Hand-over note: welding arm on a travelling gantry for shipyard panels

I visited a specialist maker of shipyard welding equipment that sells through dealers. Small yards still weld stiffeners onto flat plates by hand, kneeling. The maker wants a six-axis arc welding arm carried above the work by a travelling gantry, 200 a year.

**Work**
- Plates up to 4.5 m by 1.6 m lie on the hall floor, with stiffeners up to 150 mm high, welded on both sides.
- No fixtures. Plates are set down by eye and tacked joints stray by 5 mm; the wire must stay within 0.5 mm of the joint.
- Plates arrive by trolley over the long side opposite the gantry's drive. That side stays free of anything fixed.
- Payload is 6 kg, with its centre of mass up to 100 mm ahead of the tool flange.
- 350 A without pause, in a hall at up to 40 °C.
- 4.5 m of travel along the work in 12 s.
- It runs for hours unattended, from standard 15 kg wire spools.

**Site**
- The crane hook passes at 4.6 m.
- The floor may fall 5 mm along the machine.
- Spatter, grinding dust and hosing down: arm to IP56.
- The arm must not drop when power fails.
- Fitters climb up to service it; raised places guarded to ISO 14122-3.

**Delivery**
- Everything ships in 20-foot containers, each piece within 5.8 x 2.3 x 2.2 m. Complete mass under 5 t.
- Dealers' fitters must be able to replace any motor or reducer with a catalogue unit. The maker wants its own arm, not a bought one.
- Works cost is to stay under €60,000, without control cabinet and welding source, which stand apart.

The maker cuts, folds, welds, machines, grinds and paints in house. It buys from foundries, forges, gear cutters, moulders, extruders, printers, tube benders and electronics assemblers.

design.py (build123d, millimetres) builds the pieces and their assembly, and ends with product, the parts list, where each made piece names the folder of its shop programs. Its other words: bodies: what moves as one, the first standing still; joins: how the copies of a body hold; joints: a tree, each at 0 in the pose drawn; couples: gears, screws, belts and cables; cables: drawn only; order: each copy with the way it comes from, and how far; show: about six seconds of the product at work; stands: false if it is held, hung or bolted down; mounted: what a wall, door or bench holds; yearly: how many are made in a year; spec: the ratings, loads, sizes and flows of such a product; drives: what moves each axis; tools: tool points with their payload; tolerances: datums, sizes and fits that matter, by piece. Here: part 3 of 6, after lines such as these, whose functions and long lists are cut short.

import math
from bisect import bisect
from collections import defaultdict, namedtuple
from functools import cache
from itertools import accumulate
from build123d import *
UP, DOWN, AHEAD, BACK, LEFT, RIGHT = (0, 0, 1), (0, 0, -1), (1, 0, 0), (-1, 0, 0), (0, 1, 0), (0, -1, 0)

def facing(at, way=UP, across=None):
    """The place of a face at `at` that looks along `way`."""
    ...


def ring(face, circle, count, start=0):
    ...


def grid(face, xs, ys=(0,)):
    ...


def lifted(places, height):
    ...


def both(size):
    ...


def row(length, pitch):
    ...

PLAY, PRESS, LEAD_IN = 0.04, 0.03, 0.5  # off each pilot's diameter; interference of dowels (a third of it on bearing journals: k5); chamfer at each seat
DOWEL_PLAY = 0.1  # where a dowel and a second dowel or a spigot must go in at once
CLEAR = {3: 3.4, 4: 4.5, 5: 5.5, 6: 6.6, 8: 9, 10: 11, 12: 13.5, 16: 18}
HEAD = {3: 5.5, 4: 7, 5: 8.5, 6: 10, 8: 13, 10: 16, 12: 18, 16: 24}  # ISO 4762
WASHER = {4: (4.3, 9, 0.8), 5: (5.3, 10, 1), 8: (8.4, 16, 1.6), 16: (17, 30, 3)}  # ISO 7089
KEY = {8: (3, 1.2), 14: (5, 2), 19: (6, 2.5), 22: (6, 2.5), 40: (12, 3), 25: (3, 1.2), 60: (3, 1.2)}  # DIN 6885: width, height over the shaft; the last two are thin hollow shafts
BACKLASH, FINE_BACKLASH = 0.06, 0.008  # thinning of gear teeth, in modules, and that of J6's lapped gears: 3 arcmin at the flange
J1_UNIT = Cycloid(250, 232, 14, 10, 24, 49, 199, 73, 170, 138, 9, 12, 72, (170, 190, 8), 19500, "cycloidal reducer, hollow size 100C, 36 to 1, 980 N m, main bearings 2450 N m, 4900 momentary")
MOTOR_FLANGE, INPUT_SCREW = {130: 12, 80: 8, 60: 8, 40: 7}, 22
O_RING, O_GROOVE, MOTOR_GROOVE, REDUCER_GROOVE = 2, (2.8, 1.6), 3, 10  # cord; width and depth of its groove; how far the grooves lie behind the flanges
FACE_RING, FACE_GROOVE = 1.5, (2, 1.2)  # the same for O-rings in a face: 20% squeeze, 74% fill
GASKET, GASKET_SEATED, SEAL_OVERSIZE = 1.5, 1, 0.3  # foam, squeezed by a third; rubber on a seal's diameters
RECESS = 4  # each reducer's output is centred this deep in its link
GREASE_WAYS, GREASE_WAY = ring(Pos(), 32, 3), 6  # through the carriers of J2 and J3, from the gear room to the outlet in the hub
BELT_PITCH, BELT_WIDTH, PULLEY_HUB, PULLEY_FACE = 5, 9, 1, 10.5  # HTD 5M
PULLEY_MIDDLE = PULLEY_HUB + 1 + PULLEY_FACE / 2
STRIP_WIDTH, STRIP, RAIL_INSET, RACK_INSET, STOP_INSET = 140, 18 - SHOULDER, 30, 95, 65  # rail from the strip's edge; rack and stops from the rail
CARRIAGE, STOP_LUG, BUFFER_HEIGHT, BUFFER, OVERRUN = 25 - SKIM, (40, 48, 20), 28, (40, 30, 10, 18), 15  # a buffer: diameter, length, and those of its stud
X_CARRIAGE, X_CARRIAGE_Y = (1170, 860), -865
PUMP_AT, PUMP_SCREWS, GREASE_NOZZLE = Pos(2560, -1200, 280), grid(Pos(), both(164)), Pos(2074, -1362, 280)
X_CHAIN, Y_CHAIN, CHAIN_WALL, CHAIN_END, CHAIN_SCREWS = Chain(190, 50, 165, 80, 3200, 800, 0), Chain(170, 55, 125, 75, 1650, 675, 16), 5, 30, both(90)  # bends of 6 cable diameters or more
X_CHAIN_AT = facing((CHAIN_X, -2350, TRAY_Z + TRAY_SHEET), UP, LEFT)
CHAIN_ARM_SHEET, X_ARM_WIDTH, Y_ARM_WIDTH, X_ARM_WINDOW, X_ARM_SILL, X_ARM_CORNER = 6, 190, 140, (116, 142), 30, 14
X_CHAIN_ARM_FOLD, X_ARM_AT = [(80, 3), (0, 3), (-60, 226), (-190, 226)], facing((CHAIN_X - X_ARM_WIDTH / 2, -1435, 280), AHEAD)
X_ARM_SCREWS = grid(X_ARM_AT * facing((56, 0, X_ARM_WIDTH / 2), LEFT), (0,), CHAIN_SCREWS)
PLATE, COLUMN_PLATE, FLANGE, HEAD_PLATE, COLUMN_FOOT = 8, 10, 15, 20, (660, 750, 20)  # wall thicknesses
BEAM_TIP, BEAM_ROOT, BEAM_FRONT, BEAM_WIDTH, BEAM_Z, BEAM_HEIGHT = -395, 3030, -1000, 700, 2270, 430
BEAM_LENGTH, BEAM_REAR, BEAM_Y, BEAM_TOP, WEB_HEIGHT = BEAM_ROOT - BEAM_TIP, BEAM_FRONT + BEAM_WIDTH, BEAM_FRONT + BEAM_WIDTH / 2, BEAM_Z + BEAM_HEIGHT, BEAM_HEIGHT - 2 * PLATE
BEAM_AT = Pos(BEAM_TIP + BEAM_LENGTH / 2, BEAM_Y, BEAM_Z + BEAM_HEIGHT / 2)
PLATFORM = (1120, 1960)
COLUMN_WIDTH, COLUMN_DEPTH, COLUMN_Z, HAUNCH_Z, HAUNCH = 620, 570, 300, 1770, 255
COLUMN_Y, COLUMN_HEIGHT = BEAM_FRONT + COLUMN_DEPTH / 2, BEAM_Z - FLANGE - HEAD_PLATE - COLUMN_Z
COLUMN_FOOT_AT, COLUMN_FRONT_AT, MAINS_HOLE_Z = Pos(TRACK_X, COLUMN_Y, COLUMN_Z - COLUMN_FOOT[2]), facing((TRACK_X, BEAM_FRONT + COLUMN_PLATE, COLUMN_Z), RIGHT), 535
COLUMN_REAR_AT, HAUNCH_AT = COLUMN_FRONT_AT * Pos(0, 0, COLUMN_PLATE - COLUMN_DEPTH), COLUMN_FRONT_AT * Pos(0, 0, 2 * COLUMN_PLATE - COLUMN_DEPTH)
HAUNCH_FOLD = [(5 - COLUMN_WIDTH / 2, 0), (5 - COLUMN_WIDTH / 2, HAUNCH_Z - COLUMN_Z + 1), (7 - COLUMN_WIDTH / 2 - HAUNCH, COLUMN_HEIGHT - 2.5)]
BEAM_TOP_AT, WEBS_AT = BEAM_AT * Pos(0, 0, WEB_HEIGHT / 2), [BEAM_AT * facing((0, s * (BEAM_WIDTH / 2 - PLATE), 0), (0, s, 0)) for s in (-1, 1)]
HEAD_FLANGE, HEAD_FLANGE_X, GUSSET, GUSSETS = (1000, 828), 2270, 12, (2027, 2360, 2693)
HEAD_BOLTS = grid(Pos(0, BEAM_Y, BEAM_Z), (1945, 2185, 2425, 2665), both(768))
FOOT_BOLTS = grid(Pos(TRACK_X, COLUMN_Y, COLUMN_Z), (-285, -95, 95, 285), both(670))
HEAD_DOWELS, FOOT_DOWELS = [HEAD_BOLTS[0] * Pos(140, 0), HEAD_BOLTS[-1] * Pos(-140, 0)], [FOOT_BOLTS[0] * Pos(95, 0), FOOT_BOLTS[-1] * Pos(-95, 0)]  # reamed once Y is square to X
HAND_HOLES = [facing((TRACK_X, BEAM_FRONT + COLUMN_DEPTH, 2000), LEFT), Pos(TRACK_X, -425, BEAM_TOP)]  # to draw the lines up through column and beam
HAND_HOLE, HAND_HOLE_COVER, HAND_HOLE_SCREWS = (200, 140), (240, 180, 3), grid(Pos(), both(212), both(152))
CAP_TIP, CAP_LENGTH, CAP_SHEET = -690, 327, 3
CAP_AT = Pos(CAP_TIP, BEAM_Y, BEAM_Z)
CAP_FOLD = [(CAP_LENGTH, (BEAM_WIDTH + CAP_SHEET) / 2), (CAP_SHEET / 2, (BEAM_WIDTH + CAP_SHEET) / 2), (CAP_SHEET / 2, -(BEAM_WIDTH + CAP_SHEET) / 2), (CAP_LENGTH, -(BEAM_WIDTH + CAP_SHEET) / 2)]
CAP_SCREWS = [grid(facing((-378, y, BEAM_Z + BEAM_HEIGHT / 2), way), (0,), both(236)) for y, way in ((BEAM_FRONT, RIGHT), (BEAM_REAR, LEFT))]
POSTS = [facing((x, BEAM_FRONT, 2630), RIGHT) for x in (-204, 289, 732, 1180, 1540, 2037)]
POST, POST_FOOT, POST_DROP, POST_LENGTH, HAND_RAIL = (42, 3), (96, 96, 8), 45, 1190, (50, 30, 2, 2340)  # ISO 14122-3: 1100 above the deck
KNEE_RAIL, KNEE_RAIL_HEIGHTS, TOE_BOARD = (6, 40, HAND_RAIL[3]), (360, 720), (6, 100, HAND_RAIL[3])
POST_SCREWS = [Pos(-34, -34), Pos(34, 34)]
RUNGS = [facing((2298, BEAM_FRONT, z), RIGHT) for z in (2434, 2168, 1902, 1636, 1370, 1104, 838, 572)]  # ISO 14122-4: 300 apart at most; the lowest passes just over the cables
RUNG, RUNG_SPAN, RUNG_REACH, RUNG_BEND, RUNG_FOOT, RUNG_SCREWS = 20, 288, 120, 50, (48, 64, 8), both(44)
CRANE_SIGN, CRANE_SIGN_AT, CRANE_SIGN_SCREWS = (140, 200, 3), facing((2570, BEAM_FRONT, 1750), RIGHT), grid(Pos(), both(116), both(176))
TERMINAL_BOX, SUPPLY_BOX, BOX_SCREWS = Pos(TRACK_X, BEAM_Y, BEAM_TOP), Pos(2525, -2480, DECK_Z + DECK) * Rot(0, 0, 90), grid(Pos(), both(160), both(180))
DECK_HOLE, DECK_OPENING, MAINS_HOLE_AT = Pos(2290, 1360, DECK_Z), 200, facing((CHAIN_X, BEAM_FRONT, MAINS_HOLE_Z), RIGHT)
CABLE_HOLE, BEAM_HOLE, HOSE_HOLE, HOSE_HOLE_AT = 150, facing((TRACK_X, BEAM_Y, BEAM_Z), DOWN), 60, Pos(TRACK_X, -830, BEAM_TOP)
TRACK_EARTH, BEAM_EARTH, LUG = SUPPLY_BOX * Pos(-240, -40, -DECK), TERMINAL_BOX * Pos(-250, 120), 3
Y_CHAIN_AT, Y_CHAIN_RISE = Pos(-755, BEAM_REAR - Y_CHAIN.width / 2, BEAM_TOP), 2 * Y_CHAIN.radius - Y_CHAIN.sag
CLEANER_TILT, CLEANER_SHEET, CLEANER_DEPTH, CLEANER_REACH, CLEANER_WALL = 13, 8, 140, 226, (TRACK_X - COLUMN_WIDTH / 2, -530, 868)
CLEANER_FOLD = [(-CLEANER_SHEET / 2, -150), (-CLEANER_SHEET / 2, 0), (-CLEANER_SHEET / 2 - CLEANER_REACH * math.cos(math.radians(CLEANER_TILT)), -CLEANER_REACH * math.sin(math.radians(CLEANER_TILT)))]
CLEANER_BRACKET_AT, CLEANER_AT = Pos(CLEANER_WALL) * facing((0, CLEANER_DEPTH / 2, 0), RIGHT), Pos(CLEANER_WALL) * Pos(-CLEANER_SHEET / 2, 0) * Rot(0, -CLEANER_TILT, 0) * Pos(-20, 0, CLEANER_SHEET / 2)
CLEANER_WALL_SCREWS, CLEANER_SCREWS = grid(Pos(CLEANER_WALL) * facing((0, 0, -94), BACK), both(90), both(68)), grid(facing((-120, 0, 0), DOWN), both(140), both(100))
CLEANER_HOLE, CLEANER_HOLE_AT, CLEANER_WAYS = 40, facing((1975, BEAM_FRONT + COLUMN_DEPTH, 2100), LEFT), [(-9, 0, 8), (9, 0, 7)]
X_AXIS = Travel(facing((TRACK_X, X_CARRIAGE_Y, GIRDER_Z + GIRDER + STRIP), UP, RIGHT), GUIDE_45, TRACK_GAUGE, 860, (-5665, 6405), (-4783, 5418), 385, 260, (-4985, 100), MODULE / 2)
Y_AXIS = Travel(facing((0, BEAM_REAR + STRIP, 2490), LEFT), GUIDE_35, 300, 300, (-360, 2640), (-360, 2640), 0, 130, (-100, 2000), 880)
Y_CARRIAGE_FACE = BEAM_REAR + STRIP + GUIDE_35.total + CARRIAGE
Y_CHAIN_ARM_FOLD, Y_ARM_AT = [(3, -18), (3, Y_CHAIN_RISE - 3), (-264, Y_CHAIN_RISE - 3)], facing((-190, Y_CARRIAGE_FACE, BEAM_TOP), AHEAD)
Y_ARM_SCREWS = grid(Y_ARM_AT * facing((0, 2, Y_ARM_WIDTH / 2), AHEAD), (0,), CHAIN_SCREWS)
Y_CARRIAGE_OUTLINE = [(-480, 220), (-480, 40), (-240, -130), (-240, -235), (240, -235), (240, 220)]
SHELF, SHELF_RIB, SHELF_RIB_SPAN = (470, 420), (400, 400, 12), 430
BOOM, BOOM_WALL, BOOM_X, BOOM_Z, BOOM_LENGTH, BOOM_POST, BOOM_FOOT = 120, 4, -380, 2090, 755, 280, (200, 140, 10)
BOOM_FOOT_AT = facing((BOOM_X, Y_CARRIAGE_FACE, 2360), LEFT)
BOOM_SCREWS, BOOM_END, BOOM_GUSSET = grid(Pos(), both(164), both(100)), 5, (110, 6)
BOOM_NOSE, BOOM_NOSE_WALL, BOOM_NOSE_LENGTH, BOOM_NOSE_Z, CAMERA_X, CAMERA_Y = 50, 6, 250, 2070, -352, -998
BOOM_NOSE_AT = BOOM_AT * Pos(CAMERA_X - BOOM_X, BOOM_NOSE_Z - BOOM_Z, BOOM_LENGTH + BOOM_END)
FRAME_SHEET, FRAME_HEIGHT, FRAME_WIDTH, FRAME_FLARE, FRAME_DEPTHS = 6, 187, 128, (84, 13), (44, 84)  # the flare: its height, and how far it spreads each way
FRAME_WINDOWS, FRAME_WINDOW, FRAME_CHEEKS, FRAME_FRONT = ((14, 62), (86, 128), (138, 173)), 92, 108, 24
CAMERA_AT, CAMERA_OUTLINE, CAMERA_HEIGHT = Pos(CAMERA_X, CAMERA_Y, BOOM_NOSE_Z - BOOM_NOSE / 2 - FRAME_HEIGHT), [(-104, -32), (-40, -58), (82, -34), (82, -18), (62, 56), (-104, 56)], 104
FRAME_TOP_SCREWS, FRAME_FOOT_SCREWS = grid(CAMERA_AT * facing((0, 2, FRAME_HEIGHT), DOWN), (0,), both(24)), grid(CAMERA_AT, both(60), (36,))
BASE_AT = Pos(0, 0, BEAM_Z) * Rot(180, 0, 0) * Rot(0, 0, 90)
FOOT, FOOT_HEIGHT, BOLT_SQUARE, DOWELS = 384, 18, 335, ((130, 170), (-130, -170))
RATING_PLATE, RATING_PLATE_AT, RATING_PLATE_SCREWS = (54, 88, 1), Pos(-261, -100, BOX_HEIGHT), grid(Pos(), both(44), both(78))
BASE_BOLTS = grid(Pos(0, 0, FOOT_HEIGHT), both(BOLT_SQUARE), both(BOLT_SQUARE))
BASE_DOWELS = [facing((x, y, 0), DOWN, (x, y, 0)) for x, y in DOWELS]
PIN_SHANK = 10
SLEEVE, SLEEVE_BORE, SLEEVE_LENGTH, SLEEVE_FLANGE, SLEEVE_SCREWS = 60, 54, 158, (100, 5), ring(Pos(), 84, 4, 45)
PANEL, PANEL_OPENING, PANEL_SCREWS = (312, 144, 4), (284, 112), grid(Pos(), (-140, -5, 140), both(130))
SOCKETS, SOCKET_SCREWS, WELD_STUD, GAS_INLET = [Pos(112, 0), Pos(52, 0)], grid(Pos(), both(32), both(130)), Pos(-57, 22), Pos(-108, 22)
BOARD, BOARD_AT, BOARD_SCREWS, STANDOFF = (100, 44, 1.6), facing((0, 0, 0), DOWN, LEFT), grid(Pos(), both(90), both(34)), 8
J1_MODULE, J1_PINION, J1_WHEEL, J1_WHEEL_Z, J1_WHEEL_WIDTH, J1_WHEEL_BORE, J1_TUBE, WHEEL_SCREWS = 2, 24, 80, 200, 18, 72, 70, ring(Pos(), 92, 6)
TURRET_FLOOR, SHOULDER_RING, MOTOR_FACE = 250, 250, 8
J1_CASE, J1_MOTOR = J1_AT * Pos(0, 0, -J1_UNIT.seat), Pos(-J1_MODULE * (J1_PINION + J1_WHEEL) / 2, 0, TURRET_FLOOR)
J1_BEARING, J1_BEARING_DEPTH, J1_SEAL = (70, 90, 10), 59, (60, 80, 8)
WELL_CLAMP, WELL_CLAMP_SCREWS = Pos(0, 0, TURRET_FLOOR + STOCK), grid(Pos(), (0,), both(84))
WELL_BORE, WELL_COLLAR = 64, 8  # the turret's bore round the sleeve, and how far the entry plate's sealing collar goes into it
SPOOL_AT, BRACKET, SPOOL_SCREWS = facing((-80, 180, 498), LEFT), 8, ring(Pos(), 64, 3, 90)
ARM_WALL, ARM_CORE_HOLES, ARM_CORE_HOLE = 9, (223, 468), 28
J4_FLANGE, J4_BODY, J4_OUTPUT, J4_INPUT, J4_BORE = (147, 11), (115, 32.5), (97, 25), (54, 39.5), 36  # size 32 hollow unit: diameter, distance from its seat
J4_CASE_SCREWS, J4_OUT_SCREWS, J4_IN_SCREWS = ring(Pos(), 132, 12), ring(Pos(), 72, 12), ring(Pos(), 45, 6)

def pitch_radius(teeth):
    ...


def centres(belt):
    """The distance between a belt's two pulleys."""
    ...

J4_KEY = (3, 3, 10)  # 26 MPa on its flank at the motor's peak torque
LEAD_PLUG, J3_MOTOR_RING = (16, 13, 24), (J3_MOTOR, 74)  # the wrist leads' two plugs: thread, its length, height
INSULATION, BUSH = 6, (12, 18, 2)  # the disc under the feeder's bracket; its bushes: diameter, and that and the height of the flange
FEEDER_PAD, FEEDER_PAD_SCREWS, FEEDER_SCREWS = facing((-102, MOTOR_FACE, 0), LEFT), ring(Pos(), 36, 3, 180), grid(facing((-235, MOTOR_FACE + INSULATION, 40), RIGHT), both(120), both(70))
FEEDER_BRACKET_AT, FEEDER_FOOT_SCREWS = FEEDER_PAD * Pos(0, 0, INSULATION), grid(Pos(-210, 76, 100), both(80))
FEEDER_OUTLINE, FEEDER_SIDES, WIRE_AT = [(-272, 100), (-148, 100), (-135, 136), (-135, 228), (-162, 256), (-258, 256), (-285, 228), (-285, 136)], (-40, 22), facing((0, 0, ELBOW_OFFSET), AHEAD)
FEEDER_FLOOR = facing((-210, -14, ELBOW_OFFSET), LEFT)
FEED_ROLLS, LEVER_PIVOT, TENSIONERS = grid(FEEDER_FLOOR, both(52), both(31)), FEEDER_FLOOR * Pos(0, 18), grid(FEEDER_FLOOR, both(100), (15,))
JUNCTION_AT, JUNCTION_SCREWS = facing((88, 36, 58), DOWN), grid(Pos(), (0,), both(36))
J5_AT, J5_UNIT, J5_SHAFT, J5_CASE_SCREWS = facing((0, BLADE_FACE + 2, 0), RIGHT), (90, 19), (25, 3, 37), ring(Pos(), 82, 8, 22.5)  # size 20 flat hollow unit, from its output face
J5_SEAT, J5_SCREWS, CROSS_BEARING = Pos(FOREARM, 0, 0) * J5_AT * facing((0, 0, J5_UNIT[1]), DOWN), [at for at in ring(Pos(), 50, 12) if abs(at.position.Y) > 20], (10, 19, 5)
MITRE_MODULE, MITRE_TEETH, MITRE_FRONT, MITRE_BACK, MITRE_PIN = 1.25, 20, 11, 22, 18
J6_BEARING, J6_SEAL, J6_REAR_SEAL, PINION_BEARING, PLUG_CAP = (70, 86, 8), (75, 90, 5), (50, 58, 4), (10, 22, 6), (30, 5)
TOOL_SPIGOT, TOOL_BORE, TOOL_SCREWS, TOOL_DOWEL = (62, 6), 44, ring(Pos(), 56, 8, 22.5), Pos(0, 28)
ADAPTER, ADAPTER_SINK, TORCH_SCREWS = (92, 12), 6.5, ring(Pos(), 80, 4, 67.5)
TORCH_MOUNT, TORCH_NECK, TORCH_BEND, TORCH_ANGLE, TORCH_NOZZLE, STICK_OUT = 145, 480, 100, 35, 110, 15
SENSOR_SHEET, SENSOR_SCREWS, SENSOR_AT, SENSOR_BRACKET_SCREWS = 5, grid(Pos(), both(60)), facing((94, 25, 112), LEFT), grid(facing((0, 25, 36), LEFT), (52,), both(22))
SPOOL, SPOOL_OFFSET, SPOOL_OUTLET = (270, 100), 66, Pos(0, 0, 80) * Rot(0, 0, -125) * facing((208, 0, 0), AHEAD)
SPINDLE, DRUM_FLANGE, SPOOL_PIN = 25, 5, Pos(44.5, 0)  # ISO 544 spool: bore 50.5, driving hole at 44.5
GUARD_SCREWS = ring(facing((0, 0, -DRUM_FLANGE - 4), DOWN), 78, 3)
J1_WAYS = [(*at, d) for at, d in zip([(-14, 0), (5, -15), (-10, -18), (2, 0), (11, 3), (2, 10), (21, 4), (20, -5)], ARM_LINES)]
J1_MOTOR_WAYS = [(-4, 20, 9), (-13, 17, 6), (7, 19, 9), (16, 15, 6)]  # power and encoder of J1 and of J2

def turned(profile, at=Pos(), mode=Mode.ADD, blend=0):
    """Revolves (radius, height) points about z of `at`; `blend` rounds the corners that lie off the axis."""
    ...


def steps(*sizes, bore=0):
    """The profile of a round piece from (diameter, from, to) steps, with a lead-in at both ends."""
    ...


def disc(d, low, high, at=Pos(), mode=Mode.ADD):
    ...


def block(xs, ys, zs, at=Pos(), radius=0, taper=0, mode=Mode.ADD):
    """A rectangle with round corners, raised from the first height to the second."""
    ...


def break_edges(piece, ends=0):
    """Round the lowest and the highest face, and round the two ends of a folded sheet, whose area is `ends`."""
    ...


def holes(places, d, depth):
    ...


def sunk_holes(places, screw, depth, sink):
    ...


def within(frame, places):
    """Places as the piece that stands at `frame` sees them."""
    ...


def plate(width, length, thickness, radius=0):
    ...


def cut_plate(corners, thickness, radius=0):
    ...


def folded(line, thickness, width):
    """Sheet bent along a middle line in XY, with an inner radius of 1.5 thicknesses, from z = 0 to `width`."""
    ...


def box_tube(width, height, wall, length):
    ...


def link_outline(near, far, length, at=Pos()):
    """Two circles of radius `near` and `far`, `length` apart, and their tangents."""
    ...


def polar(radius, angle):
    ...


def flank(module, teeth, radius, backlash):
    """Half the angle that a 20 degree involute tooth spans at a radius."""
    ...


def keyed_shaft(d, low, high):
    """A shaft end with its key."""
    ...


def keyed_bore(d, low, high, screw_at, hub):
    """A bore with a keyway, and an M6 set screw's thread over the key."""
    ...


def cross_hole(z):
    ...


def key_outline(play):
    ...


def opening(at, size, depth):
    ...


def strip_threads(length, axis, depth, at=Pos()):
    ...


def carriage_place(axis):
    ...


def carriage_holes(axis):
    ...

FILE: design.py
def make_column_carriage():
    with BuildPart() as carriage:
        plate(*X_CARRIAGE, CARRIAGE, radius=15)
        carriage_holes(X_AXIS)
        holes(within(carriage_place(X_AXIS), lifted(FOOT_BOLTS, -COLUMN_FOOT[2])), 16, CARRIAGE)
        holes(within(carriage_place(X_AXIS), lifted(FOOT_DOWELS, -COLUMN_FOOT[2])), 16 - PRESS, CARRIAGE)
        holes(within(carriage_place(X_AXIS), X_ARM_SCREWS + [PUMP_AT * at for at in PUMP_SCREWS]), 8, CARRIAGE)
        holes(within(carriage_place(X_AXIS), [GREASE_NOZZLE]), 10, CARRIAGE)
        break_edges(carriage)
    return carriage.part


def chain_screws(chain, at):
    """Where the chain's fixed and moving ends are screwed down."""
    return [grid(at * Pos(length - CHAIN_END, 0, z), (0,), CHAIN_SCREWS) for length, z in ((chain.fixed, 0), (chain.moving, 2 * chain.radius - chain.sag))]


def chain_arm(fold, width, at, foot_screws, end_screws):
    folded(fold, CHAIN_ARM_SHEET, width)
    holes(within(at, lifted(foot_screws, CHAIN_ARM_SHEET)), CLEAR[8], CHAIN_ARM_SHEET)
    holes(within(at, end_screws), 5, CHAIN_ARM_SHEET)


def make_track_chain_arm():
    """An open frame that leans out over the carriage's edge; its window runs on through the bend into the foot."""
    (width, height), (_, root, top, _) = X_ARM_WINDOW, map(Vector, X_CHAIN_ARM_FOLD)
    middle = root + (0, 0, X_ARM_WIDTH / 2)
    with BuildPart() as arm:
        chain_arm(X_CHAIN_ARM_FOLD, X_ARM_WIDTH, X_ARM_AT, X_ARM_SCREWS, chain_screws(X_CHAIN, X_CHAIN_AT)[1])
        for way, reach in ((top - root, height), (Vector(AHEAD), X_ARM_SILL)):
            block((-30, reach), both(width), both(2 * CHAIN_ARM_SHEET + 2), Plane(middle, way, way.cross(Vector(UP))).location, radius=X_ARM_CORNER, mode=Mode.SUBTRACT)
    return arm.part


def make_beam_chain_arm():
    with BuildPart() as arm:
        chain_arm(Y_CHAIN_ARM_FOLD, Y_ARM_WIDTH, Y_ARM_AT, Y_ARM_SCREWS, chain_screws(Y_CHAIN, Y_CHAIN_AT)[1])
    return arm.part


# ======== Column
def make_column_foot():
    with BuildPart() as foot:
        plate(*COLUMN_FOOT, radius=15)
        holes(within(COLUMN_FOOT_AT, FOOT_BOLTS), CLEAR[16], COLUMN_FOOT[2])
        holes(within(COLUMN_FOOT_AT, FOOT_DOWELS), 16 - PRESS, COLUMN_FOOT[2])
        block(both(400), both(360), (0, COLUMN_FOOT[2]), radius=60, mode=Mode.SUBTRACT)
        break_edges(foot)
    return foot.part


def rung_screws(rungs):
    return [screw for at in rungs for screw in grid(at, both(RUNG_SPAN), RUNG_SCREWS)]


def column_side():
    half = COLUMN_WIDTH / 2
    cut_plate([(-half, 0), (half, 0), (half, COLUMN_HEIGHT), (-half - HAUNCH, COLUMN_HEIGHT), (-half, HAUNCH_Z - COLUMN_Z)], COLUMN_PLATE)


def make_column_front():
    with BuildPart() as side:
        column_side()
        holes(within(COLUMN_FRONT_AT, rung_screws(RUNGS[1:]) + on_face(CRANE_SIGN_AT, CRANE_SIGN_SCREWS)), 6, COLUMN_PLATE)
        holes(within(COLUMN_FRONT_AT, [MAINS_HOLE_AT]), CABLE_HOLE, COLUMN_PLATE)  # cable way
        break_edges(side)
    return side.part


def hand_hole(at, depth):
    opening(at, HAND_HOLE, depth)
    holes(on_face(at, HAND_HOLE_SCREWS), 6, depth)


def make_hand_hole_cover():
    with BuildPart() as cover:
        plate(*HAND_HOLE_COVER, radius=14)
        holes(lifted(HAND_HOLE_SCREWS, HAND_HOLE_COVER[2]), 7, HAND_HOLE_COVER[2])
    return cover.part


def make_crane_sign():
    with BuildPart() as sign:
        plate(*CRANE_SIGN, radius=8)
        holes(lifted(CRANE_SIGN_SCREWS, CRANE_SIGN[2]), 7, CRANE_SIGN[2])
    return sign.part


def make_column_rear():
    with BuildPart() as side:
        column_side()
        hand_hole(COLUMN_REAR_AT.inverse() * HAND_HOLES[0], COLUMN_PLATE)
        holes(within(COLUMN_REAR_AT, [CLEANER_HOLE_AT]), CLEANER_HOLE, COLUMN_PLATE)
        break_edges(side)
    return side.part


def make_column_back():
    with BuildPart() as wall:
        plate(COLUMN_DEPTH - 2 * COLUMN_PLATE, COLUMN_HEIGHT, COLUMN_PLATE)
    return wall.part


def make_column_haunch():
    with BuildPart() as wall:
        folded(HAUNCH_FOLD, COLUMN_PLATE, COLUMN_DEPTH - 2 * COLUMN_PLATE)
        holes(within(HAUNCH_AT, CLEANER_WALL_SCREWS), 8, COLUMN_PLATE)
    return wall.part


def make_cleaner_bracket():
    with BuildPart() as bracket:
        folded(CLEANER_FOLD, CLEANER_SHEET, CLEANER_DEPTH)
        holes(within(CLEANER_BRACKET_AT, lifted(CLEANER_WALL_SCREWS + on_face(CLEANER_AT, CLEANER_SCREWS), CLEANER_SHEET)), CLEAR[8], CLEANER_SHEET)
    return bracket.part


def head_flange(thickness, hole):
    at = Pos(HEAD_FLANGE_X, BEAM_Y, BEAM_Z - thickness)
    with BuildPart() as flange:
        plate(*HEAD_FLANGE, thickness, radius=10)
        holes(within(at, HEAD_BOLTS), hole, thickness)
        holes(within(at, HEAD_DOWELS), 16 - PRESS, thickness)
        block((-330, 300), (-250, 130), (0, thickness), radius=60, mode=Mode.SUBTRACT)
        break_edges(flange)
    return flange.part


def make_column_head():
    return head_flange(HEAD_PLATE, 16)


def make_beam_seat():
    return head_flange(FLANGE, CLEAR[16])


def make_gusset():
    with BuildPart() as gusset:
        cut_plate([(0, 0), (56, 0), (56, 12), (14, 118), (0, 118)], GUSSET)
    return gusset.part


def make_rung():
    with BuildPart() as rung:
        with BuildLine(Plane.XZ) as path:
            FilletPolyline((-RUNG_SPAN / 2, 0), (-RUNG_SPAN / 2, RUNG_REACH), (RUNG_SPAN / 2, RUNG_REACH), (RUNG_SPAN / 2, 0), radius=RUNG_BEND)
        with BuildSketch(Pos(-RUNG_SPAN / 2, 0)):
            Circle(RUNG / 2)  # solid, for a climber's 1.5 kN
        sweep(path=path.wire())
    return rung.part


def make_rung_foot():
    with BuildPart() as foot:
        plate(*RUNG_FOOT, radius=4)
        holes(grid(Pos(0, 0, RUNG_FOOT[2]), (0,), RUNG_SCREWS), CLEAR[6], RUNG_FOOT[2])
    return foot.part


# ======== Beam
def make_beam_bottom():
    with BuildPart() as flange:
        plate(BEAM_LENGTH, BEAM_WIDTH, PLATE)
        holes(within(BEAM_AT * Pos(0, 0, -BEAM_HEIGHT / 2), [BEAM_HOLE]), CABLE_HOLE, PLATE)
        break_edges(flange)
    return flange.part


def make_beam_top():
    with BuildPart() as flange:
        plate(BEAM_LENGTH, BEAM_WIDTH, PLATE)
        holes(within(BEAM_TOP_AT, [TERMINAL_BOX]), 120, PLATE)
        holes(within(BEAM_TOP_AT, [HOSE_HOLE_AT]), HOSE_HOLE, PLATE)
        hand_hole(BEAM_TOP_AT.inverse() * HAND_HOLES[1], PLATE)
        holes(within(BEAM_TOP_AT, [*chain_screws(Y_CHAIN, Y_CHAIN_AT)[0], *[TERMINAL_BOX * at for at in BOX_SCREWS], BEAM_EARTH]), 5, PLATE)
        break_edges(flange)
    return flange.part


def make_front_web():
    with BuildPart() as web:
        plate(BEAM_LENGTH, WEB_HEIGHT, PLATE)
        holes(within(WEBS_AT[0], [post * at for post in POSTS for at in POST_SCREWS]), 8, PLATE)
        holes(within(WEBS_AT[0], rung_screws(RUNGS[:1]) + CAP_SCREWS[0]), 6, PLATE)
        break_edges(web)
    return web.part


def make_rear_web():
    with BuildPart() as web:
        plate(BEAM_LENGTH, WEB_HEIGHT, PLATE)
        holes(within(WEBS_AT[1], CAP_SCREWS[1]), 6, PLATE)
        for at in within(WEBS_AT[1], lifted(sum(strips(Y_AXIS, *Y_AXIS.rail), []), -STRIP)):  # the strips' threads run on through the web
            strip_threads(Y_AXIS.strip, Y_AXIS, PLATE, at)
        break_edges(web)
    return web.part


def make_diaphragm():
    with BuildPart() as wall:
        plate(BEAM_WIDTH - 2 * PLATE, WEB_HEIGHT, PLATE)
        chamfer(wall.edges().filter_by(Axis.Z), 25)
        block(both(460), both(200), (0, PLATE), radius=80, mode=Mode.SUBTRACT)
    return wall.part


def make_platform_deck():
    with BuildPart() as deck:
        plate(*PLATFORM, PLATE)
        break_edges(deck)
    return deck.part


def make_platform_side():
    with BuildPart() as side:
        plate(PLATFORM[1], WEB_HEIGHT, PLATE)
        holes([Pos(0, 0, PLATE)], 20, PLATE)  # vent
        break_edges(side)
    return side.part


def make_platform_end():
    with BuildPart() as end:
        plate(PLATFORM[0] - 2 * PLATE, WEB_HEIGHT, PLATE)
        break_edges(end)
    return end.part


def make_end_cap():
    with BuildPart() as cap:
        folded(CAP_FOLD, CAP_SHEET, BEAM_HEIGHT)
        holes(within(CAP_AT, lifted(CAP_SCREWS[0] + CAP_SCREWS[1], CAP_SHEET)), 7, CAP_SHEET)
        break_edges(cap, CAP_SHEET * BEAM_HEIGHT)
    return cap.part


def make_end_cap_lid():
    with BuildPart() as lid:
        block((CAP_SHEET, BEAM_TIP - CAP_TIP - 1), both(BEAM_WIDTH), (0, CAP_SHEET))
        fillet(lid.edges().filter_by(Axis.Z).group_by(Axis.X)[0], 1.5 * CAP_SHEET)
        break_edges(lid)
    return lid.part


def make_railing_post():
    with BuildPart() as post:
        disc(POST[0], 0, POST_LENGTH)
        disc(POST[0] - 2 * POST[1], 0, POST_LENGTH, mode=Mode.SUBTRACT)
    return post.part


def make_post_foot():
    with BuildPart() as foot:
        plate(*POST_FOOT, radius=4)
        holes(lifted(POST_SCREWS, POST_FOOT[2]), 10, POST_FOOT[2])
    return foot.part


def make_hand_rail():
    with BuildPart() as rail:
        box_tube(*HAND_RAIL)
    return rail.part


def make_toe_board():
    with BuildPart() as board:
        plate(*TOE_BOARD)
    return board.part


def make_knee_rail():
    with BuildPart() as rail:
        plate(*KNEE_RAIL)
    return rail.part


# ======== Cross carriage and camera boom
def make_cross_carriage():
    with BuildPart() as carriage:
        cut_plate(Y_CARRIAGE_OUTLINE, CARRIAGE, 15)
        carriage_holes(Y_AXIS)
        holes(within(carriage_place(Y_AXIS), [BOOM_FOOT_AT * at for at in BOOM_SCREWS]), 10, CARRIAGE)
        holes(within(carriage_place(Y_AXIS), Y_ARM_SCREWS), 8, CARRIAGE)
        break_edges(carriage)
    return carriage.part


def make_robot_shelf():
    with BuildPart() as shelf:
        block(both(SHELF[0]), (Y_CARRIAGE_FACE, Y_CARRIAGE_FACE + SHELF[1]), (0, CARRIAGE))
        holes(within(Pos(0, 0, BEAM_Z), [BASE_AT * at for at in lifted(BASE_BOLTS, -FOOT_HEIGHT)]), 16, CARRIAGE)
        holes(within(Pos(0, 0, BEAM_Z), [BASE_AT * at for at in lifted(BASE_DOWELS, CARRIAGE)]), PIN_SHANK - PRESS, CARRIAGE)
        break_edges(shelf)
    return shelf.part


def make_shelf_rib():
    length, height, thickness = SHELF_RIB
    with BuildPart() as rib:
        cut_plate([(20, 0), (length, 0), (length, 30), (30, height), (0, height), (0, 20)], thickness)
        break_edges(rib)
    return rib.part


def make_boom_foot():
    with BuildPart() as foot:
        plate(*BOOM_FOOT, radius=8)
        holes(lifted(BOOM_SCREWS, BOOM_FOOT[2]), CLEAR[10], BOOM_FOOT[2])
    return foot.part


def make_boom_post():
    with BuildPart() as post:
        box_tube(BOOM, BOOM, BOOM_WALL, BOOM_POST)
    return post.part


def make_camera_boom():
    with BuildPart() as boom:
        box_tube(BOOM, BOOM, BOOM_WALL, BOOM_LENGTH)
    return boom.part


def make_boom_end():
    with BuildPart() as end:
        plate(BOOM, BOOM, BOOM_END, radius=2 * BOOM_WALL)
    return end.part


def make_boom_gusset():
    side, thickness = BOOM_GUSSET
    with BuildPart() as gusset:
        cut_plate([(10, 0), (side, 0), (side, 10), (10, side), (0, side), (0, 10)], thickness)
    return gusset.part


def make_boom_nose():
    with BuildPart() as nose:
        box_tube(BOOM_NOSE, BOOM_NOSE, BOOM_NOSE_WALL, BOOM_NOSE_LENGTH)
        holes(within(BOOM_NOSE_AT, FRAME_TOP_SCREWS), 6, BOOM_NOSE_WALL)
    return nose.part


def make_camera_frame():
    """The front of the frame: a ladder with three windows, whose stiles flare into the cradle."""
    half, top, (height, spread) = FRAME_WIDTH / 2, FRAME_HEIGHT - FRAME_SHEET, FRAME_FLARE
    with BuildPart() as frame:
        with BuildSketch():
            with BuildLine():
                for s in (1, -1):
                    Line((s * half, top), (s * half, height))
                    TangentArc((s * half, height), (s * (half + spread), FRAME_SHEET), tangent=(0, -1))
                Line((-half, top), (half, top))
                Line((-half - spread, FRAME_SHEET), (half + spread, FRAME_SHEET))
            make_face()
        extrude(amount=FRAME_SHEET, dir=UP)
        for window in FRAME_WINDOWS:
            block(both(FRAME_WINDOW), window, (0, FRAME_SHEET), radius=4, mode=Mode.SUBTRACT)
    return frame.part


def make_camera_cheek():
    (narrow, wide), top, heel = [depth - FRAME_SHEET for depth in FRAME_DEPTHS], FRAME_HEIGHT - FRAME_SHEET, 2 * FRAME_SHEET
    with BuildPart() as cheek:
        with BuildSketch():
            with BuildLine():
                Polyline((wide - 4, heel), (wide - 4, FRAME_SHEET), (0, FRAME_SHEET), (0, top), (narrow, top), (narrow, FRAME_FLARE[0]))
                TangentArc((narrow, FRAME_FLARE[0]), (wide - 4, heel), tangent=(0, -1))
            make_face()
        extrude(amount=FRAME_SHEET, dir=UP)
    return cheek.part


def make_camera_hanger():
    front = -FRAME_FRONT - FRAME_SHEET
    with BuildPart() as hanger:
        block(both(FRAME_WIDTH), (front, front + FRAME_DEPTHS[0] + 12), (FRAME_HEIGHT - FRAME_SHEET, FRAME_HEIGHT))
        holes(within(CAMERA_AT, lifted(FRAME_TOP_SCREWS, FRAME_SHEET)), CLEAR[6], FRAME_SHEET)
    return hanger.part


def make_camera_cradle():
    with BuildPart() as cradle:
        cut_plate(CAMERA_OUTLINE, FRAME_SHEET, 2)
        holes(within(CAMERA_AT, lifted(FRAME_FOOT_SCREWS, FRAME_SHEET)), CLEAR[6], FRAME_SHEET)
        holes(within(CAMERA_AT, lifted(FRAME_TOP_SCREWS, FRAME_HEIGHT)), 14, FRAME_SHEET)  # for the driver
    return cradle.part


def hexagon(across, low, high, at=Pos(), mode=Mode.ADD):
    with BuildSketch(Plane(at * Pos(0, 0, low))) as flats:
        RegularPolygon(across / 2, 6, major_radius=False)
    extrude(flats.sketch, high - low, mode=mode)


@cache
def make_cap_screw(d, length):
    with BuildPart() as screw:
        disc(d, -length, 0)
        disc(HEAD[d], 0, d)
        hexagon(0.8 * d, 0.45 * d, d, mode=Mode.SUBTRACT)
    return screw.part


def make_hexagon_bolt(d, length, across, height):
    with BuildPart() as bolt:
        disc(d, -length, 0)
        hexagon(across, 0, height)
    return bolt.part


def make_set_screw(d, length):
    with BuildPart() as screw:
        disc(d, -length, 0)
        hexagon(d / 2, -d / 2, 0, mode=Mode.SUBTRACT)
    return screw.part


def make_nut(d, across, height):
    with BuildPart() as nut:
        hexagon(across, 0, height)
        disc(d, 0, height, mode=Mode.SUBTRACT)
    return nut.part


def make_washer(d):
    bore, outside, thickness = WASHER[d]
    with BuildPart() as washer:
        disc(outside, 0, thickness)
        disc(bore, 0, thickness, mode=Mode.SUBTRACT)
    return washer.part


def make_dowel(d, length):
    with BuildPart() as pin:
        turned(steps((d, 0, length)))
    return pin.part


def make_j4_key():
    with BuildPart() as key:
        extrude(key_outline(PLAY / 4), J4_KEY[1])
    return key.part


def make_locating_pin(diamond):
    """The diamond's head bears only across the line between the two pins, so their distance may stray by 0.2."""
    with BuildPart() as pin:
        turned(steps((12 - (DOWEL_PLAY if diamond else PLAY / 4), -18, 0), (PIN_SHANK, 0, 18)))
        for turn in (30, 150, 210, 330) if diamond else ():
            block((4.2, 8), both(12), (-18, 0), Rot(0, 0, turn), mode=Mode.SUBTRACT)
    return pin.part


def make_rating_plate():
    with BuildPart() as label:
        plate(*RATING_PLATE, radius=5)
        holes(lifted(RATING_PLATE_SCREWS, RATING_PLATE[2]), CLEAR[3], RATING_PLATE[2])
    return label.part


def make_shim(bore, outside, thickness):
    with BuildPart() as shim:
        disc(outside, 0, thickness)
        disc(bore, 0, thickness, mode=Mode.SUBTRACT)
    return shim.part


def make_core_plug():
    with BuildPart() as plug:
        turned(steps((ARM_CORE_HOLE + 1.5, -8, 0)))
        disc(ARM_CORE_HOLE - 6, -8, -3, mode=Mode.SUBTRACT)
    return plug.part


def make_insulating_bush():
    with BuildPart() as bush:
        turned(steps((BUSH[0] - 0.3, 1 - BRACKET - INSULATION, 0), (BUSH[1], 0, BUSH[2]), bore=WASHER[8][0]))
    return bush.part


def make_grease_plug():
    with BuildPart() as plug:
        turned(steps((10, -8, 0)))
        hexagon(5, -4, 0, mode=Mode.SUBTRACT)
    return plug.part


def make_standoff():
    with BuildPart() as post:
        hexagon(5.5, 0, STANDOFF)
        disc(3, -PANEL[2], 0)
        holes([Pos(0, 0, STANDOFF)], 3, 6)
    return post.part


def make_bearing_ring(size, outer):
    """The rolling elements are drawn as one ridge on the inner ring."""
    bore, od, width = size
    r, h, m, gap = (bore + od) / 4, min((od - bore) / 9, width / 4), width / 2, 0.1
    with BuildPart() as race:
        if outer:
            turned([(r + 2 * gap, 0), (od / 2 - 0.3, 0), (od / 2, 0.3), (od / 2, width - 0.3), (od / 2 - 0.3, width), (r + 2 * gap, width), (r + 2 * gap, m + h - gap), (r + h + gap, m), (r + 2 * gap, m - h + gap)])
        else:
            turned([(bore / 2 + 0.3, 0), (r, 0), (r, m - h), (r + h, m), (r, m + h), (r, width), (bore / 2 + 0.3, width), (bore / 2, width - 0.3), (bore / 2, 0.3)])
    return race.part


def make_lip_seal(size):
    r, outer, width = (size[0] - SEAL_OVERSIZE) / 2, (size[1] + SEAL_OVERSIZE) / 2, size[2]
    with BuildPart() as seal:
        turned([(r + 0.6, 0), (outer, 0), (outer, width), (outer - 1, width), (outer - 1, 1.2), (r + 1.8, 1.2), (r + 1.8, width - 0.5), (r + 0.5, width - 0.5), (r, width - 1.2), (r, width - 1.8)])
    return seal.part


def make_o_ring(pilot):
    with BuildPart() as o_ring:
        Torus(pilot / 2 - O_GROOVE[1] + O_RING / 2, O_RING / 2)
    return o_ring.part


def make_face_ring(bore):
    with BuildPart() as o_ring:
        Torus((bore + FACE_RING) / 2, FACE_RING / 2)
    return o_ring.part


def o_ring_groove(pilot, z):
    (low, high), floor = both(O_GROOVE[0]), pilot / 2 - O_GROOVE[1]
    turned([(floor, z + low), (pilot, z + low), (pilot, z + high), (floor, z + high)], mode=Mode.SUBTRACT)


def make_sealing_cap():
    with BuildPart() as cap:
        turned(steps((PLUG_CAP[0] + SEAL_OVERSIZE, -PLUG_CAP[1], 0)))
        disc(PLUG_CAP[0] - 4, -PLUG_CAP[1], -1.5, mode=Mode.SUBTRACT)
    return cap.part


def motor_section(m, low, high):
    """The square frame, scalloped for the flange screws."""
    with BuildSketch(Plane.XY.offset(low)) as frame:
        RectangleRounded(m.frame, m.frame, 0.1 * m.frame)
        with PolarLocations(m.circle / 2 + 0.09 * m.frame, 4, 45):
            Circle(0.18 * m.frame, mode=Mode.SUBTRACT)
    extrude(frame.sketch, high - low)


def motor_plugs(m):
    """The mouths of the power and brake plug and of the encoder plug."""
    return [facing((0.7 * m.frame, 0, -share * m.length), AHEAD) for share in (0.5, 0.92)]


def make_motor_stator(m):
    with BuildPart() as stator:
        block(both(m.frame), both(m.frame), (-MOTOR_FLANGE[m.frame], 0), radius=0.1 * m.frame)
        motor_section(m, -0.62 * m.length, -MOTOR_FLANGE[m.frame])
        turned(steps((m.pilot - PLAY, -1, m.spigot)))
        if m.spigot > MOTOR_GROOVE:
            o_ring_groove(m.pilot, MOTOR_GROOVE)
        block(both(0.3 * m.frame), both(0.25 * m.frame), (-0.25 * m.frame, 0), motor_plugs(m)[0], radius=2)
        disc(0.6 * m.frame + 1, -0.62 * m.length, -0.1 * m.length, mode=Mode.SUBTRACT)
        disc(m.shaft + 0.1, -m.length, m.spigot, mode=Mode.SUBTRACT)
        holes(ring(Pos(), m.circle, 4, 45), CLEAR[m.screw], MOTOR_FLANGE[m.frame])
    return stator.part


def make_motor_rotor(m):
    with BuildPart() as rotor:
        keyed_shaft(m.shaft, -1, m.reach)
        disc(m.shaft - PLAY / 2, -0.92 * m.length, 0)
        disc(0.6 * m.frame, 0.3 - 0.62 * m.length, -0.1 * m.length - 0.3)  # magnets
        disc(0.55 * m.frame, -0.8 * m.length, -0.78 * m.length)  # brake disc
        disc(0.45 * m.frame, -0.92 * m.length, -0.91 * m.length)  # code disc
    return rotor.part


def make_motor_brake(m):
    with BuildPart() as brake:
        motor_section(m, -0.84 * m.length, -0.62 * m.length)
        disc(m.shaft + 0.1, -m.length, 0, mode=Mode.SUBTRACT)
        disc(0.6 * m.frame, -0.8 * m.length - 0.3, -0.78 * m.length + 0.3, mode=Mode.SUBTRACT)
    return brake.part


def make_motor_encoder(m):
    with BuildPart() as encoder:
        disc(0.8 * m.frame, -m.length, -0.84 * m.length)
        fillet(encoder.edges().sort_by(Axis.Z)[0], 0.05 * m.frame)
        block(both(0.24 * m.frame), both(0.1 * m.length), (-0.35 * m.frame, 0), motor_plugs(m)[1], radius=2)
        disc(0.5 * m.frame, -0.94 * m.length, -0.84 * m.length, mode=Mode.SUBTRACT)
    return encoder.part


def make_cycloid_case(u):
    middle = -(u.flange + u.seat) / 2
    with BuildPart() as case:
        turned(steps((u.pilot - PLAY, -u.length, -u.seat), (u.od, -u.seat, -u.flange), (u.pilot, -u.flange, -RECESS - 6), bore=u.out + 0.2))
        disc(u.seal[1], -RECESS - 6 - u.seal[2], 0, mode=Mode.SUBTRACT)
        o_ring_groove(u.pilot, -u.seat - REDUCER_GROOVE)
        disc(u.out + 10, middle - 12, middle + 12, mode=Mode.SUBTRACT)
        with Locations(*ring(Pos(0, 0, middle), u.out + 10, 20)):  # ring pins
            Cylinder(2.5, 24)
        holes(ring(Pos(0, 0, -u.flange), u.circle, u.count), CLEAR[u.screw], u.seat - u.flange)
    return case.part


def make_cycloid_carrier(u):
    middle = -(u.flange + u.seat) / 2
    with BuildPart() as carrier:
        turned(steps((u.out - PLAY, -u.length, 0)))
        for low in (middle - 11.8, middle + 0.5):  # the two cycloid discs
            disc(u.out + 4.6, low, low + 11.3)
        disc(u.bore, -u.length, 0 if u is J1_UNIT else -30, mode=Mode.SUBTRACT)
        disc(21, -u.length, -6, mode=Mode.SUBTRACT)
        holes(GREASE_WAYS, GREASE_WAY, u.length)
        holes(ring(Pos(), u.out_circle, u.out_count), u.out_screw, 22)
    return carrier.part


def make_centre_tube():
    """The J1 reducer's input; z counts from the base's face."""
    journal = J1_CASE.position.Z + J1_BEARING_DEPTH
    with BuildPart() as tube:
        turned(steps((J1_TUBE - PLAY / 2, 135, J1_WHEEL_Z - 10), (110, J1_WHEEL_Z - 10, J1_WHEEL_Z), (J1_WHEEL_BORE - PLAY / 2, J1_WHEEL_Z, journal), (J1_BEARING[0] + PRESS / 3, journal, journal + J1_BEARING[2]), bore=SLEEVE + 2))
        holes(lifted(WHEEL_SCREWS, J1_WHEEL_Z), 6, 10)
    return tube.part


def make_input_gear(m, reach):
    """A cycloidal reducer's input gear, on its motor's shaft."""
    with BuildPart() as gear:
        turned(steps((m.shaft + 18, 9, m.reach + 6), (20, m.reach + 6, reach)))
        keyed_bore(m.shaft, 9, m.reach, INPUT_SCREW, m.shaft + 18)
    return gear.part


def make_j4_reducer_housing():
    with BuildPart() as case:
        turned(steps((J4_BODY[0] - PLAY, -J4_BODY[1], 0), (J4_FLANGE[0], 0, J4_FLANGE[1]), (J4_BODY[0], J4_FLANGE[1], J4_OUTPUT[1] - 2), bore=44.3))
        disc(J4_OUTPUT[0] + 0.2, 2, J4_OUTPUT[1], mode=Mode.SUBTRACT)
        disc(J4_OUTPUT[0] + 8.2, 7.9, 16.1, mode=Mode.SUBTRACT)  # track of the crossed rollers
        holes(lifted(J4_CASE_SCREWS, J4_FLANGE[1]), CLEAR[5], J4_FLANGE[1])
    return case.part


def make_j4_reducer_output():
    with BuildPart() as output:
        turned(steps((J4_OUTPUT[0] - PLAY, 2.3, 8), (J4_OUTPUT[0] + 8, 8, 16), (J4_OUTPUT[0] - PLAY, 16, J4_OUTPUT[1]), bore=44.6))
        holes(lifted(J4_OUT_SCREWS, J4_OUTPUT[1]), 5, 7.5)
    return output.part


def make_j4_wave_generator():
    with BuildPart() as shaft:
        turned(steps((J4_INPUT[0] - PLAY / 2, -J4_INPUT[1], -J4_BODY[1] - 0.4), (44, -J4_BODY[1] - 0.4, J4_OUTPUT[1] + 1), bore=J4_BORE))
        holes([facing((0, 0, -J4_INPUT[1]), DOWN) * at for at in J4_IN_SCREWS], 4, 6.5)
    return shaft.part


def make_j5_reducer_housing():
    d, length = J5_UNIT
    with BuildPart() as case:
        turned(steps((d - PLAY, 1, length), (53, length, length + 3.5), bore=J5_SHAFT[0] + 0.1))
        turned(steps((66.2, 0, 4.9), (72.2, 4.9, 9.1), (66.2, 9.1, 12.2), (48.4, 12.2, length - 0.3)), mode=Mode.SUBTRACT)
        sunk_holes([facing((0, 0, 1), DOWN) * at for at in J5_CASE_SCREWS], 3, length, 3.5)
    return case.part

def make_j5_reducer_output():
    with BuildPart() as output:
        turned(steps((PLUG_CAP[0] - PLAY / 2, -3, 0), (66, 0, 5), (72, 5, 9), (66, 9, 12), bore=J5_SHAFT[0] + 0.3))
        holes([facing((0, 0, 0), DOWN) * at for at in J5_SCREWS], 4, 8)
    return output.part


def make_j5_wave_generator():
    (d, low, high), (_, seat, width) = J5_SHAFT, CROSS_BEARING
    with BuildPart() as shaft:
        turned(steps((d - PLAY / 2, low, 12.3), (48, 12.3, J5_UNIT[1] - 0.5), (d - PLAY / 2, J5_UNIT[1] - 0.5, high)))
        turned(steps((seat, low - 1, low + width), (seat - 2, low + width, high - width), (seat, high - width, high + 1)), mode=Mode.SUBTRACT)
        block((d / 2 - 1, d / 2 + KEY[d][1]), both(KEY[d][0] - PLAY / 4), (high - 12, high - 2))  # key
    return shaft.part


def make_mitre_gear():
    """Straight teeth that meet at the origin; the hub lies up z."""
    m, r = MITRE_MODULE, MITRE_MODULE * MITRE_TEETH / 2
    cone, inner, virtual = r * math.sqrt(2), 0.72, MITRE_TEETH * math.sqrt(2)
    back = lambda h: (r + h / math.sqrt(2), r - h / math.sqrt(2))
    side = [(*back(h), flank(m, virtual, cone + h, FINE_BACKLASH * m) * math.sqrt(2)) for h in (-1.5 * m, -0.6 * m, 0, 0.5 * m, m)]
    tooth = [Vector(*polar(radius, way * half), z) for way in (1, -1) for radius, z, half in side[::way]]
    root, heel = back(-1.25 * m), back(-2.2 * m)
    with BuildPart() as gear:
        turned([(5, root[1] * inner), (root[0] * inner, root[1] * inner), root, heel, (10, heel[1]), (10, MITRE_BACK - 0.5), (6.5, MITRE_BACK - 0.5), (6.5, MITRE_BACK), (5, MITRE_BACK)])
        outer = Wire.make_polygon([p * (2 * r / (p.X + p.Z)) * 0.995 for p in tooth])
        with PolarLocations(0, MITRE_TEETH):
            add(Solid.make_loft([outer, Wire.make_polygon([p * (2 * r / (p.X + p.Z)) * inner * 1.01 for p in tooth])], ruled=True))
        cross_hole(MITRE_PIN)
    return gear.part


def pulley_screw(teeth):
    return facing((pitch_radius(teeth) - 2.8, 0, PULLEY_MIDDLE), AHEAD)


def make_pulley(teeth, bore, flanges=2, pinned=False, neck=0):
    """A driven pulley has its inner flange only, so that the belt slides on from the side. A `neck` on the hub holds a bearing's inner ring against its shoulder."""
    r, low = pitch_radius(teeth) - 0.57, PULLEY_HUB + 1
    with BuildPart() as pulley:
        with BuildSketch(Plane.XY.offset(low)):
            Circle(r)
            with PolarLocations(r - 0.6, teeth):
                Circle(1.6, mode=Mode.SUBTRACT)
        extrude(amount=PULLEY_FACE)
        for z in (PULLEY_HUB, low + PULLEY_FACE)[:flanges]:
            disc(2 * r + 5, z, z + 1)
        disc(bore + (8 if bore in KEY else 3), 0, PULLEY_HUB)
        if neck:
            disc(bore + 5, -neck, 0)
            turned([(0, -neck), (bore / 2 + 1, -neck), (bore / 2, 2 - neck), (0, 2 - neck)], mode=Mode.SUBTRACT)  # leads in, and clears the end of the bearing's journal
        disc(bore, -neck, 20, mode=Mode.SUBTRACT)
        if bore in KEY:
            block((0, bore / 2 + KEY[bore][1] + 0.2), both(KEY[bore][0]), (-neck, 20), mode=Mode.SUBTRACT)
        if pinned:
            cross_hole(PULLEY_MIDDLE)
        else:
            holes(lifted([pulley_screw(teeth)], 3), 4, r - bore / 2 + 2)
    return pulley.part


def make_belt(belt):
    r1, r2, span = pitch_radius(belt.driven), pitch_radius(belt.driver), centres(belt)
    lean = math.asin((r1 - r2) / span)
    with BuildPart() as loop:
        extrude(link_outline(r1 + 1.1, r2 + 1.1, span), BELT_WIDTH / 2, both=True)
        extrude(link_outline(r1 - 0.57, r2 - 0.57, span), BELT_WIDTH, both=True, mode=Mode.SUBTRACT)
        for s in (1, -1):  # teeth are drawn on the free runs only
            teeth = [(x + 20 + dx, s * (r1 - dy)) for x in row(span - 40, BELT_PITCH) for dx, dy in ((-1.6, 0.5), (-0.8, 2.6), (0.8, 2.6), (1.6, 0.5))]
            comb = Face(Wire.make_polygon([*teeth, (teeth[-1][0], s * r1), (teeth[0][0], s * r1)]))
            extrude(Pos(0, 0, -BELT_WIDTH / 2) * Rot(0, 0, -s * math.degrees(lean)) * comb, BELT_WIDTH, dir=UP, clean=False)
    return loop.part


def make_stop_pin(d, length, stud):
    with BuildPart() as pin:
        turned(steps((stud, -stud, 0), (d, 0, length)))
        hexagon(10, length - 8, length, mode=Mode.SUBTRACT)
    return pin.part


def make_base_socket():
    with BuildPart() as socket:
        plate(43, 140, 4, radius=4)
        block(both(43), both(120), (4, 29), radius=5)
        block(both(34), both(106), (-18, 0), radius=3)
        block(both(34), both(106), (14, 29), radius=3, mode=Mode.SUBTRACT)
        for x in both(46):  # locking levers
            block((x - 1.5, x + 1.5), both(96), (12, 42))
        holes(lifted(SOCKET_SCREWS, 4), CLEAR[4], 4)
    return socket.part


def make_bulkhead(d, length, bore=0):
    """An insulated welding current socket, or a coupling for gas or coolant, with an M20 thread through the panel."""
    with BuildPart() as fitting:
        turned(steps((20, -20, 0), (d, 0, length)))
        hexagon(30, 0, 8)
        if bore:
            disc(bore, -20, length, mode=Mode.SUBTRACT)
    return fitting.part


def make_wrist_lead_plug():
    """Parted when the J4 belt is changed."""
    d, thread, height = LEAD_PLUG
    with BuildPart() as plug:
        turned(steps((d, -thread, 0), (20, 0, 12), (15, 12, height)))
    return plug.part


def make_elbow_junction():
    with BuildPart() as hood:
        disc(48, 0, 4)
        disc(23.5, -24, 0)
        block(both(36), both(26), (4, 54), radius=6)
        block((-18, 30), both(26), (44, 112), radius=8)
        holes(lifted(JUNCTION_SCREWS, 4), CLEAR[4], 4)
    return hood.part


def make_harness_clamp():
    with BuildPart() as clamp:
        plate(16, 98, 4, radius=6)
        disc(70, 0, 9)
        turned(steps((WELL_BORE, -WELL_COLLAR, 1)))
        for x, y, d in J1_WAYS + J1_MOTOR_WAYS:
            holes([Pos(x, y, 9)], d, 9)
        disc(SLEEVE + 1, -WELL_COLLAR, 2, mode=Mode.SUBTRACT)
        holes(lifted(WELL_CLAMP_SCREWS, 4), CLEAR[5], 4)
    return clamp.part


def make_post_plug():
    with BuildPart() as plug:
        turned(steps((POST[0] - 2 * POST[1] + 0.6, -12, 0), (POST[0] - 1, 0, 2)))
    return plug.part


def make_hand_rail_plug():
    width, height, wall, _ = HAND_RAIL
    with BuildPart() as plug:
        plate(width, height, 2, radius=2 * wall)
        block(both(width - 2 * wall - 1), both(height - 2 * wall - 1), (-12, 0), radius=wall)
        for z in (-11, -7, -3):  # ribs
            block(both(width - 2 * wall + 0.6), both(height - 2 * wall + 0.6), (z, z + 2), radius=wall)
    return plug.part


def make_lead_clip():  # a spare fixing on the forearm; nothing is tied to it
    with BuildPart() as clip:
        disc(14, 0, 4)
        block(both(14), both(40), (2, 10), radius=3)
        block(both(14), both(30), (4, 8), mode=Mode.SUBTRACT)
        disc(10, 4, 10, mode=Mode.SUBTRACT)
        holes([Pos(0, 0, 4)], CLEAR[5], 4)
    return clip.part


def make_spool_hub():  # the fixed spindle, without the spring and discs of its friction brake
    seat = SPOOL_OFFSET - DRUM_FLANGE
    with BuildPart() as hub:
        turned(steps((90, 0, 14), (60, 14, seat - 10), (110, seat - 10, seat - 4), (50, seat - 4, seat), (SPINDLE - 0.2, seat, seat + SPOOL[1]), (34, seat + SPOOL[1], seat + SPOOL[1] + 6)))
        holes([at * Rot(180, 0, 0) for at in SPOOL_SCREWS], 8, 14)
        holes(lifted(GUARD_SCREWS, 6 - SPOOL_OFFSET), CLEAR[4], 6)
    return hub.part


def make_spool_drum():
    """Turns on the spindle, with the spool between its flange and its nut; the pin drives it."""
    with BuildPart() as drum:
        turned(steps((44, -DRUM_FLANGE, 1 - DRUM_FLANGE), (104, 1 - DRUM_FLANGE, 0), (50, 0, SPOOL[1] + 16), bore=SPINDLE))
        disc(36, SPOOL[1] - DRUM_FLANGE, SPOOL[1] + 16, mode=Mode.SUBTRACT)
        disc(10, 0, 12, SPOOL_PIN)
    return drum.part


def make_spool_guard():
    with BuildPart() as guard:
        turned([(25, -4), (148, -4), (148, SPOOL[1] + DRUM_FLANGE), (146, SPOOL[1] + DRUM_FLANGE), (146, -2), (45, -2), (45, 0), (25, 0)], Pos(0, 0, -DRUM_FLANGE))
        turned(steps((18, -62, 0), bore=4), SPOOL_OUTLET)
        holes(GUARD_SCREWS, 4, 4)  # threaded inserts
    return guard.part


def make_wire_spool():
    d, width = SPOOL
    with BuildPart() as spool:
        turned(steps((d, 0, 5), (170, 5, width - 5), (d, width - 5, width), bore=50.5))
        disc(11, 0, 14, SPOOL_PIN, Mode.SUBTRACT)
        for at in ring(Pos(0, 0, width), 180, 12):
            block(both(74), both(14), (-2, 0), at, radius=3, mode=Mode.SUBTRACT)
    return spool.part


def make_wire_coil():
    with BuildPart() as coil:
        turned(steps((SPOOL[0] - 16, 5, SPOOL[1] - 5), bore=170))
    return coil.part


def make_spool_nut():
    with BuildPart() as nut:
        turned(steps((104, 0, 5), (70, 5, 22)))
        disc(50, 0, 17, mode=Mode.SUBTRACT)
        holes(ring(Pos(0, 0, 22), 76, 8), 14, 17)
    return nut.part


def stub_axles(places, mode=Mode.ADD):  # each is kept in the feeder's back wall by its collar
    for at in places:
        turned(steps((14, -12, -8), (10, -8, 0)), at, mode)


def make_feeder_housing():
    """The cast roll box about the wire's axis, open to the side, with the conduit's inlet behind and the torch cable's socket ahead."""
    with BuildPart() as box:
        with BuildSketch(Plane.XZ.offset(-FEEDER_SIDES[1])):
            Polygon(*FEEDER_OUTLINE, align=None)
            fillet(vertices().filter_by_position(Axis.Y, 110, 300), 20)
        extrude(amount=FEEDER_SIDES[1] - FEEDER_SIDES[0], dir=RIGHT)
        fillet(box.faces().filter_by(Axis.Y).edges().filter_by_position(Axis.Z, 101, 300), 6)
        block(both(122), (-42, 44), (0, 40), FEEDER_FLOOR, radius=22, mode=Mode.SUBTRACT)
        for at in grid(facing((FEEDER_FLOOR.position.X, FEEDER_SIDES[0], 180), RIGHT), (-42, -14, 14, 42)):  # pockets between ribs
            block(both(20), both(96), (-10, 0), at, radius=8, mode=Mode.SUBTRACT)
        block((-262, -158), (10, 88), (100, 106), radius=5)
        holes(lifted(FEEDER_FOOT_SCREWS, 6), CLEAR[6], 6)
        turned(steps((20, -330, -308), (26, -308, -280)), WIRE_AT)
        hexagon(27, -300, -288, WIRE_AT)
        turned(steps((50, -140, -130), (44, -130, -122)), WIRE_AT)
        stub_axles([*FEED_ROLLS, LEVER_PIVOT, *TENSIONERS], Mode.SUBTRACT)
    return box.part


def make_feed_rolls():
    """Two driven and two pressure rolls, each grooved for the wire and on its gear, with the guide tube that runs between them."""
    with BuildPart() as rolls:
        for at in FEED_ROLLS:
            turned([(0, 0), (16, 0), (16, 8), (15, 8), (15, 13), (14, 14), (15, 15), (15, 20), (9, 20), (9, 24), (0, 24)], at)
            hexagon(10, 24, 28, at)
        disc(6, *both(122), FEEDER_FLOOR * facing((0, 0, 14), AHEAD))
        stub_axles(FEED_ROLLS)
    return rolls.part


def make_feeder_levers():
    """The two arms that carry the pressure rolls, each with its spring tensioner."""
    with BuildPart() as levers:
        for s, post in zip((-1, 1), TENSIONERS):
            extrude(link_outline(8, 6, 50, LEVER_PIVOT * Pos(0, 0, 28) * Rot(0, 0, 90 - 94 * s)), 8)
            turned(steps((8, 0, 22), (20, 22, 50), (24, 50, 66)), post * facing((0, -5, 48), LEFT))
            disc(10, 0, 52, post)
        disc(10, 0, 38, LEVER_PIVOT)
        stub_axles([LEVER_PIVOT, *TENSIONERS])
    return levers.part


def make_feeder_motor():
    """Worm gearbox, motor with its encoder, and gas valve, on one foot."""
    foot = facing((0, MOTOR_FACE + INSULATION + BRACKET, 0), LEFT)
    wheel, can, valve = foot * Pos(-236, -40), foot * facing((-190, 0, 40), LEFT), foot * facing((-290, 0, 30), LEFT)
    with BuildPart() as motor:
        block((-312, -154), (-92, 10), (0, 18), foot, radius=14)
        turned([(0, 0), (54, 0), (52, 58), (42, 68), (22, 70), (20, 78), (0, 78)], wheel, blend=3)
        for at in ring(wheel, 104, 4, 45):  # bosses and screws of the gearbox's lid
            turned(steps((16, 0, 58), (9, 58, 63)), at)
        block((-264, -156), (-100, -80), (0, 68), foot, radius=4)
        turned(steps((44, -84, -16), (78, -16, -6), (72, -6, 84), (76, 84, 92), (54, 92, 116)), can)
        block(both(26), (-46, -20), (52, 78), can, radius=4)  # plug
        turned(steps((28, 0, 28), (38, 28, 64), (14, 64, 72)), valve)
        turned(steps((16, 0, 34), (12, 34, 46)), valve * facing((0, 0, 18), RIGHT))
        holes(lifted(FEEDER_SCREWS, -BRACKET), 8, 14)
        holes(FEEDER_FOOT_SCREWS, 6, 14)
    return motor.part


def make_torch_mount():
    """The breakaway mount, from the adapter's face."""
    with BuildPart() as mount:
        turned(steps((TOOL_BORE - PLAY, -5, 0), (ADAPTER[0], 0, 6), (68, 6, 44), (60, 44, 50), (69, 50, 62), *[(66 - 6 * (k % 2), 62 + 9 * k, 71 + 9 * k) for k in range(7)], (50, 125, TORCH_MOUNT)))
        block((25, 60), (5, 25), (6, 42))
        holes(lifted(TORCH_SCREWS, 6), CLEAR[5], 6)
        holes([Pos(0, 0, -ADAPTER[1]) * at for at in SENSOR_BRACKET_SCREWS], 5, 12)
    return mount.part
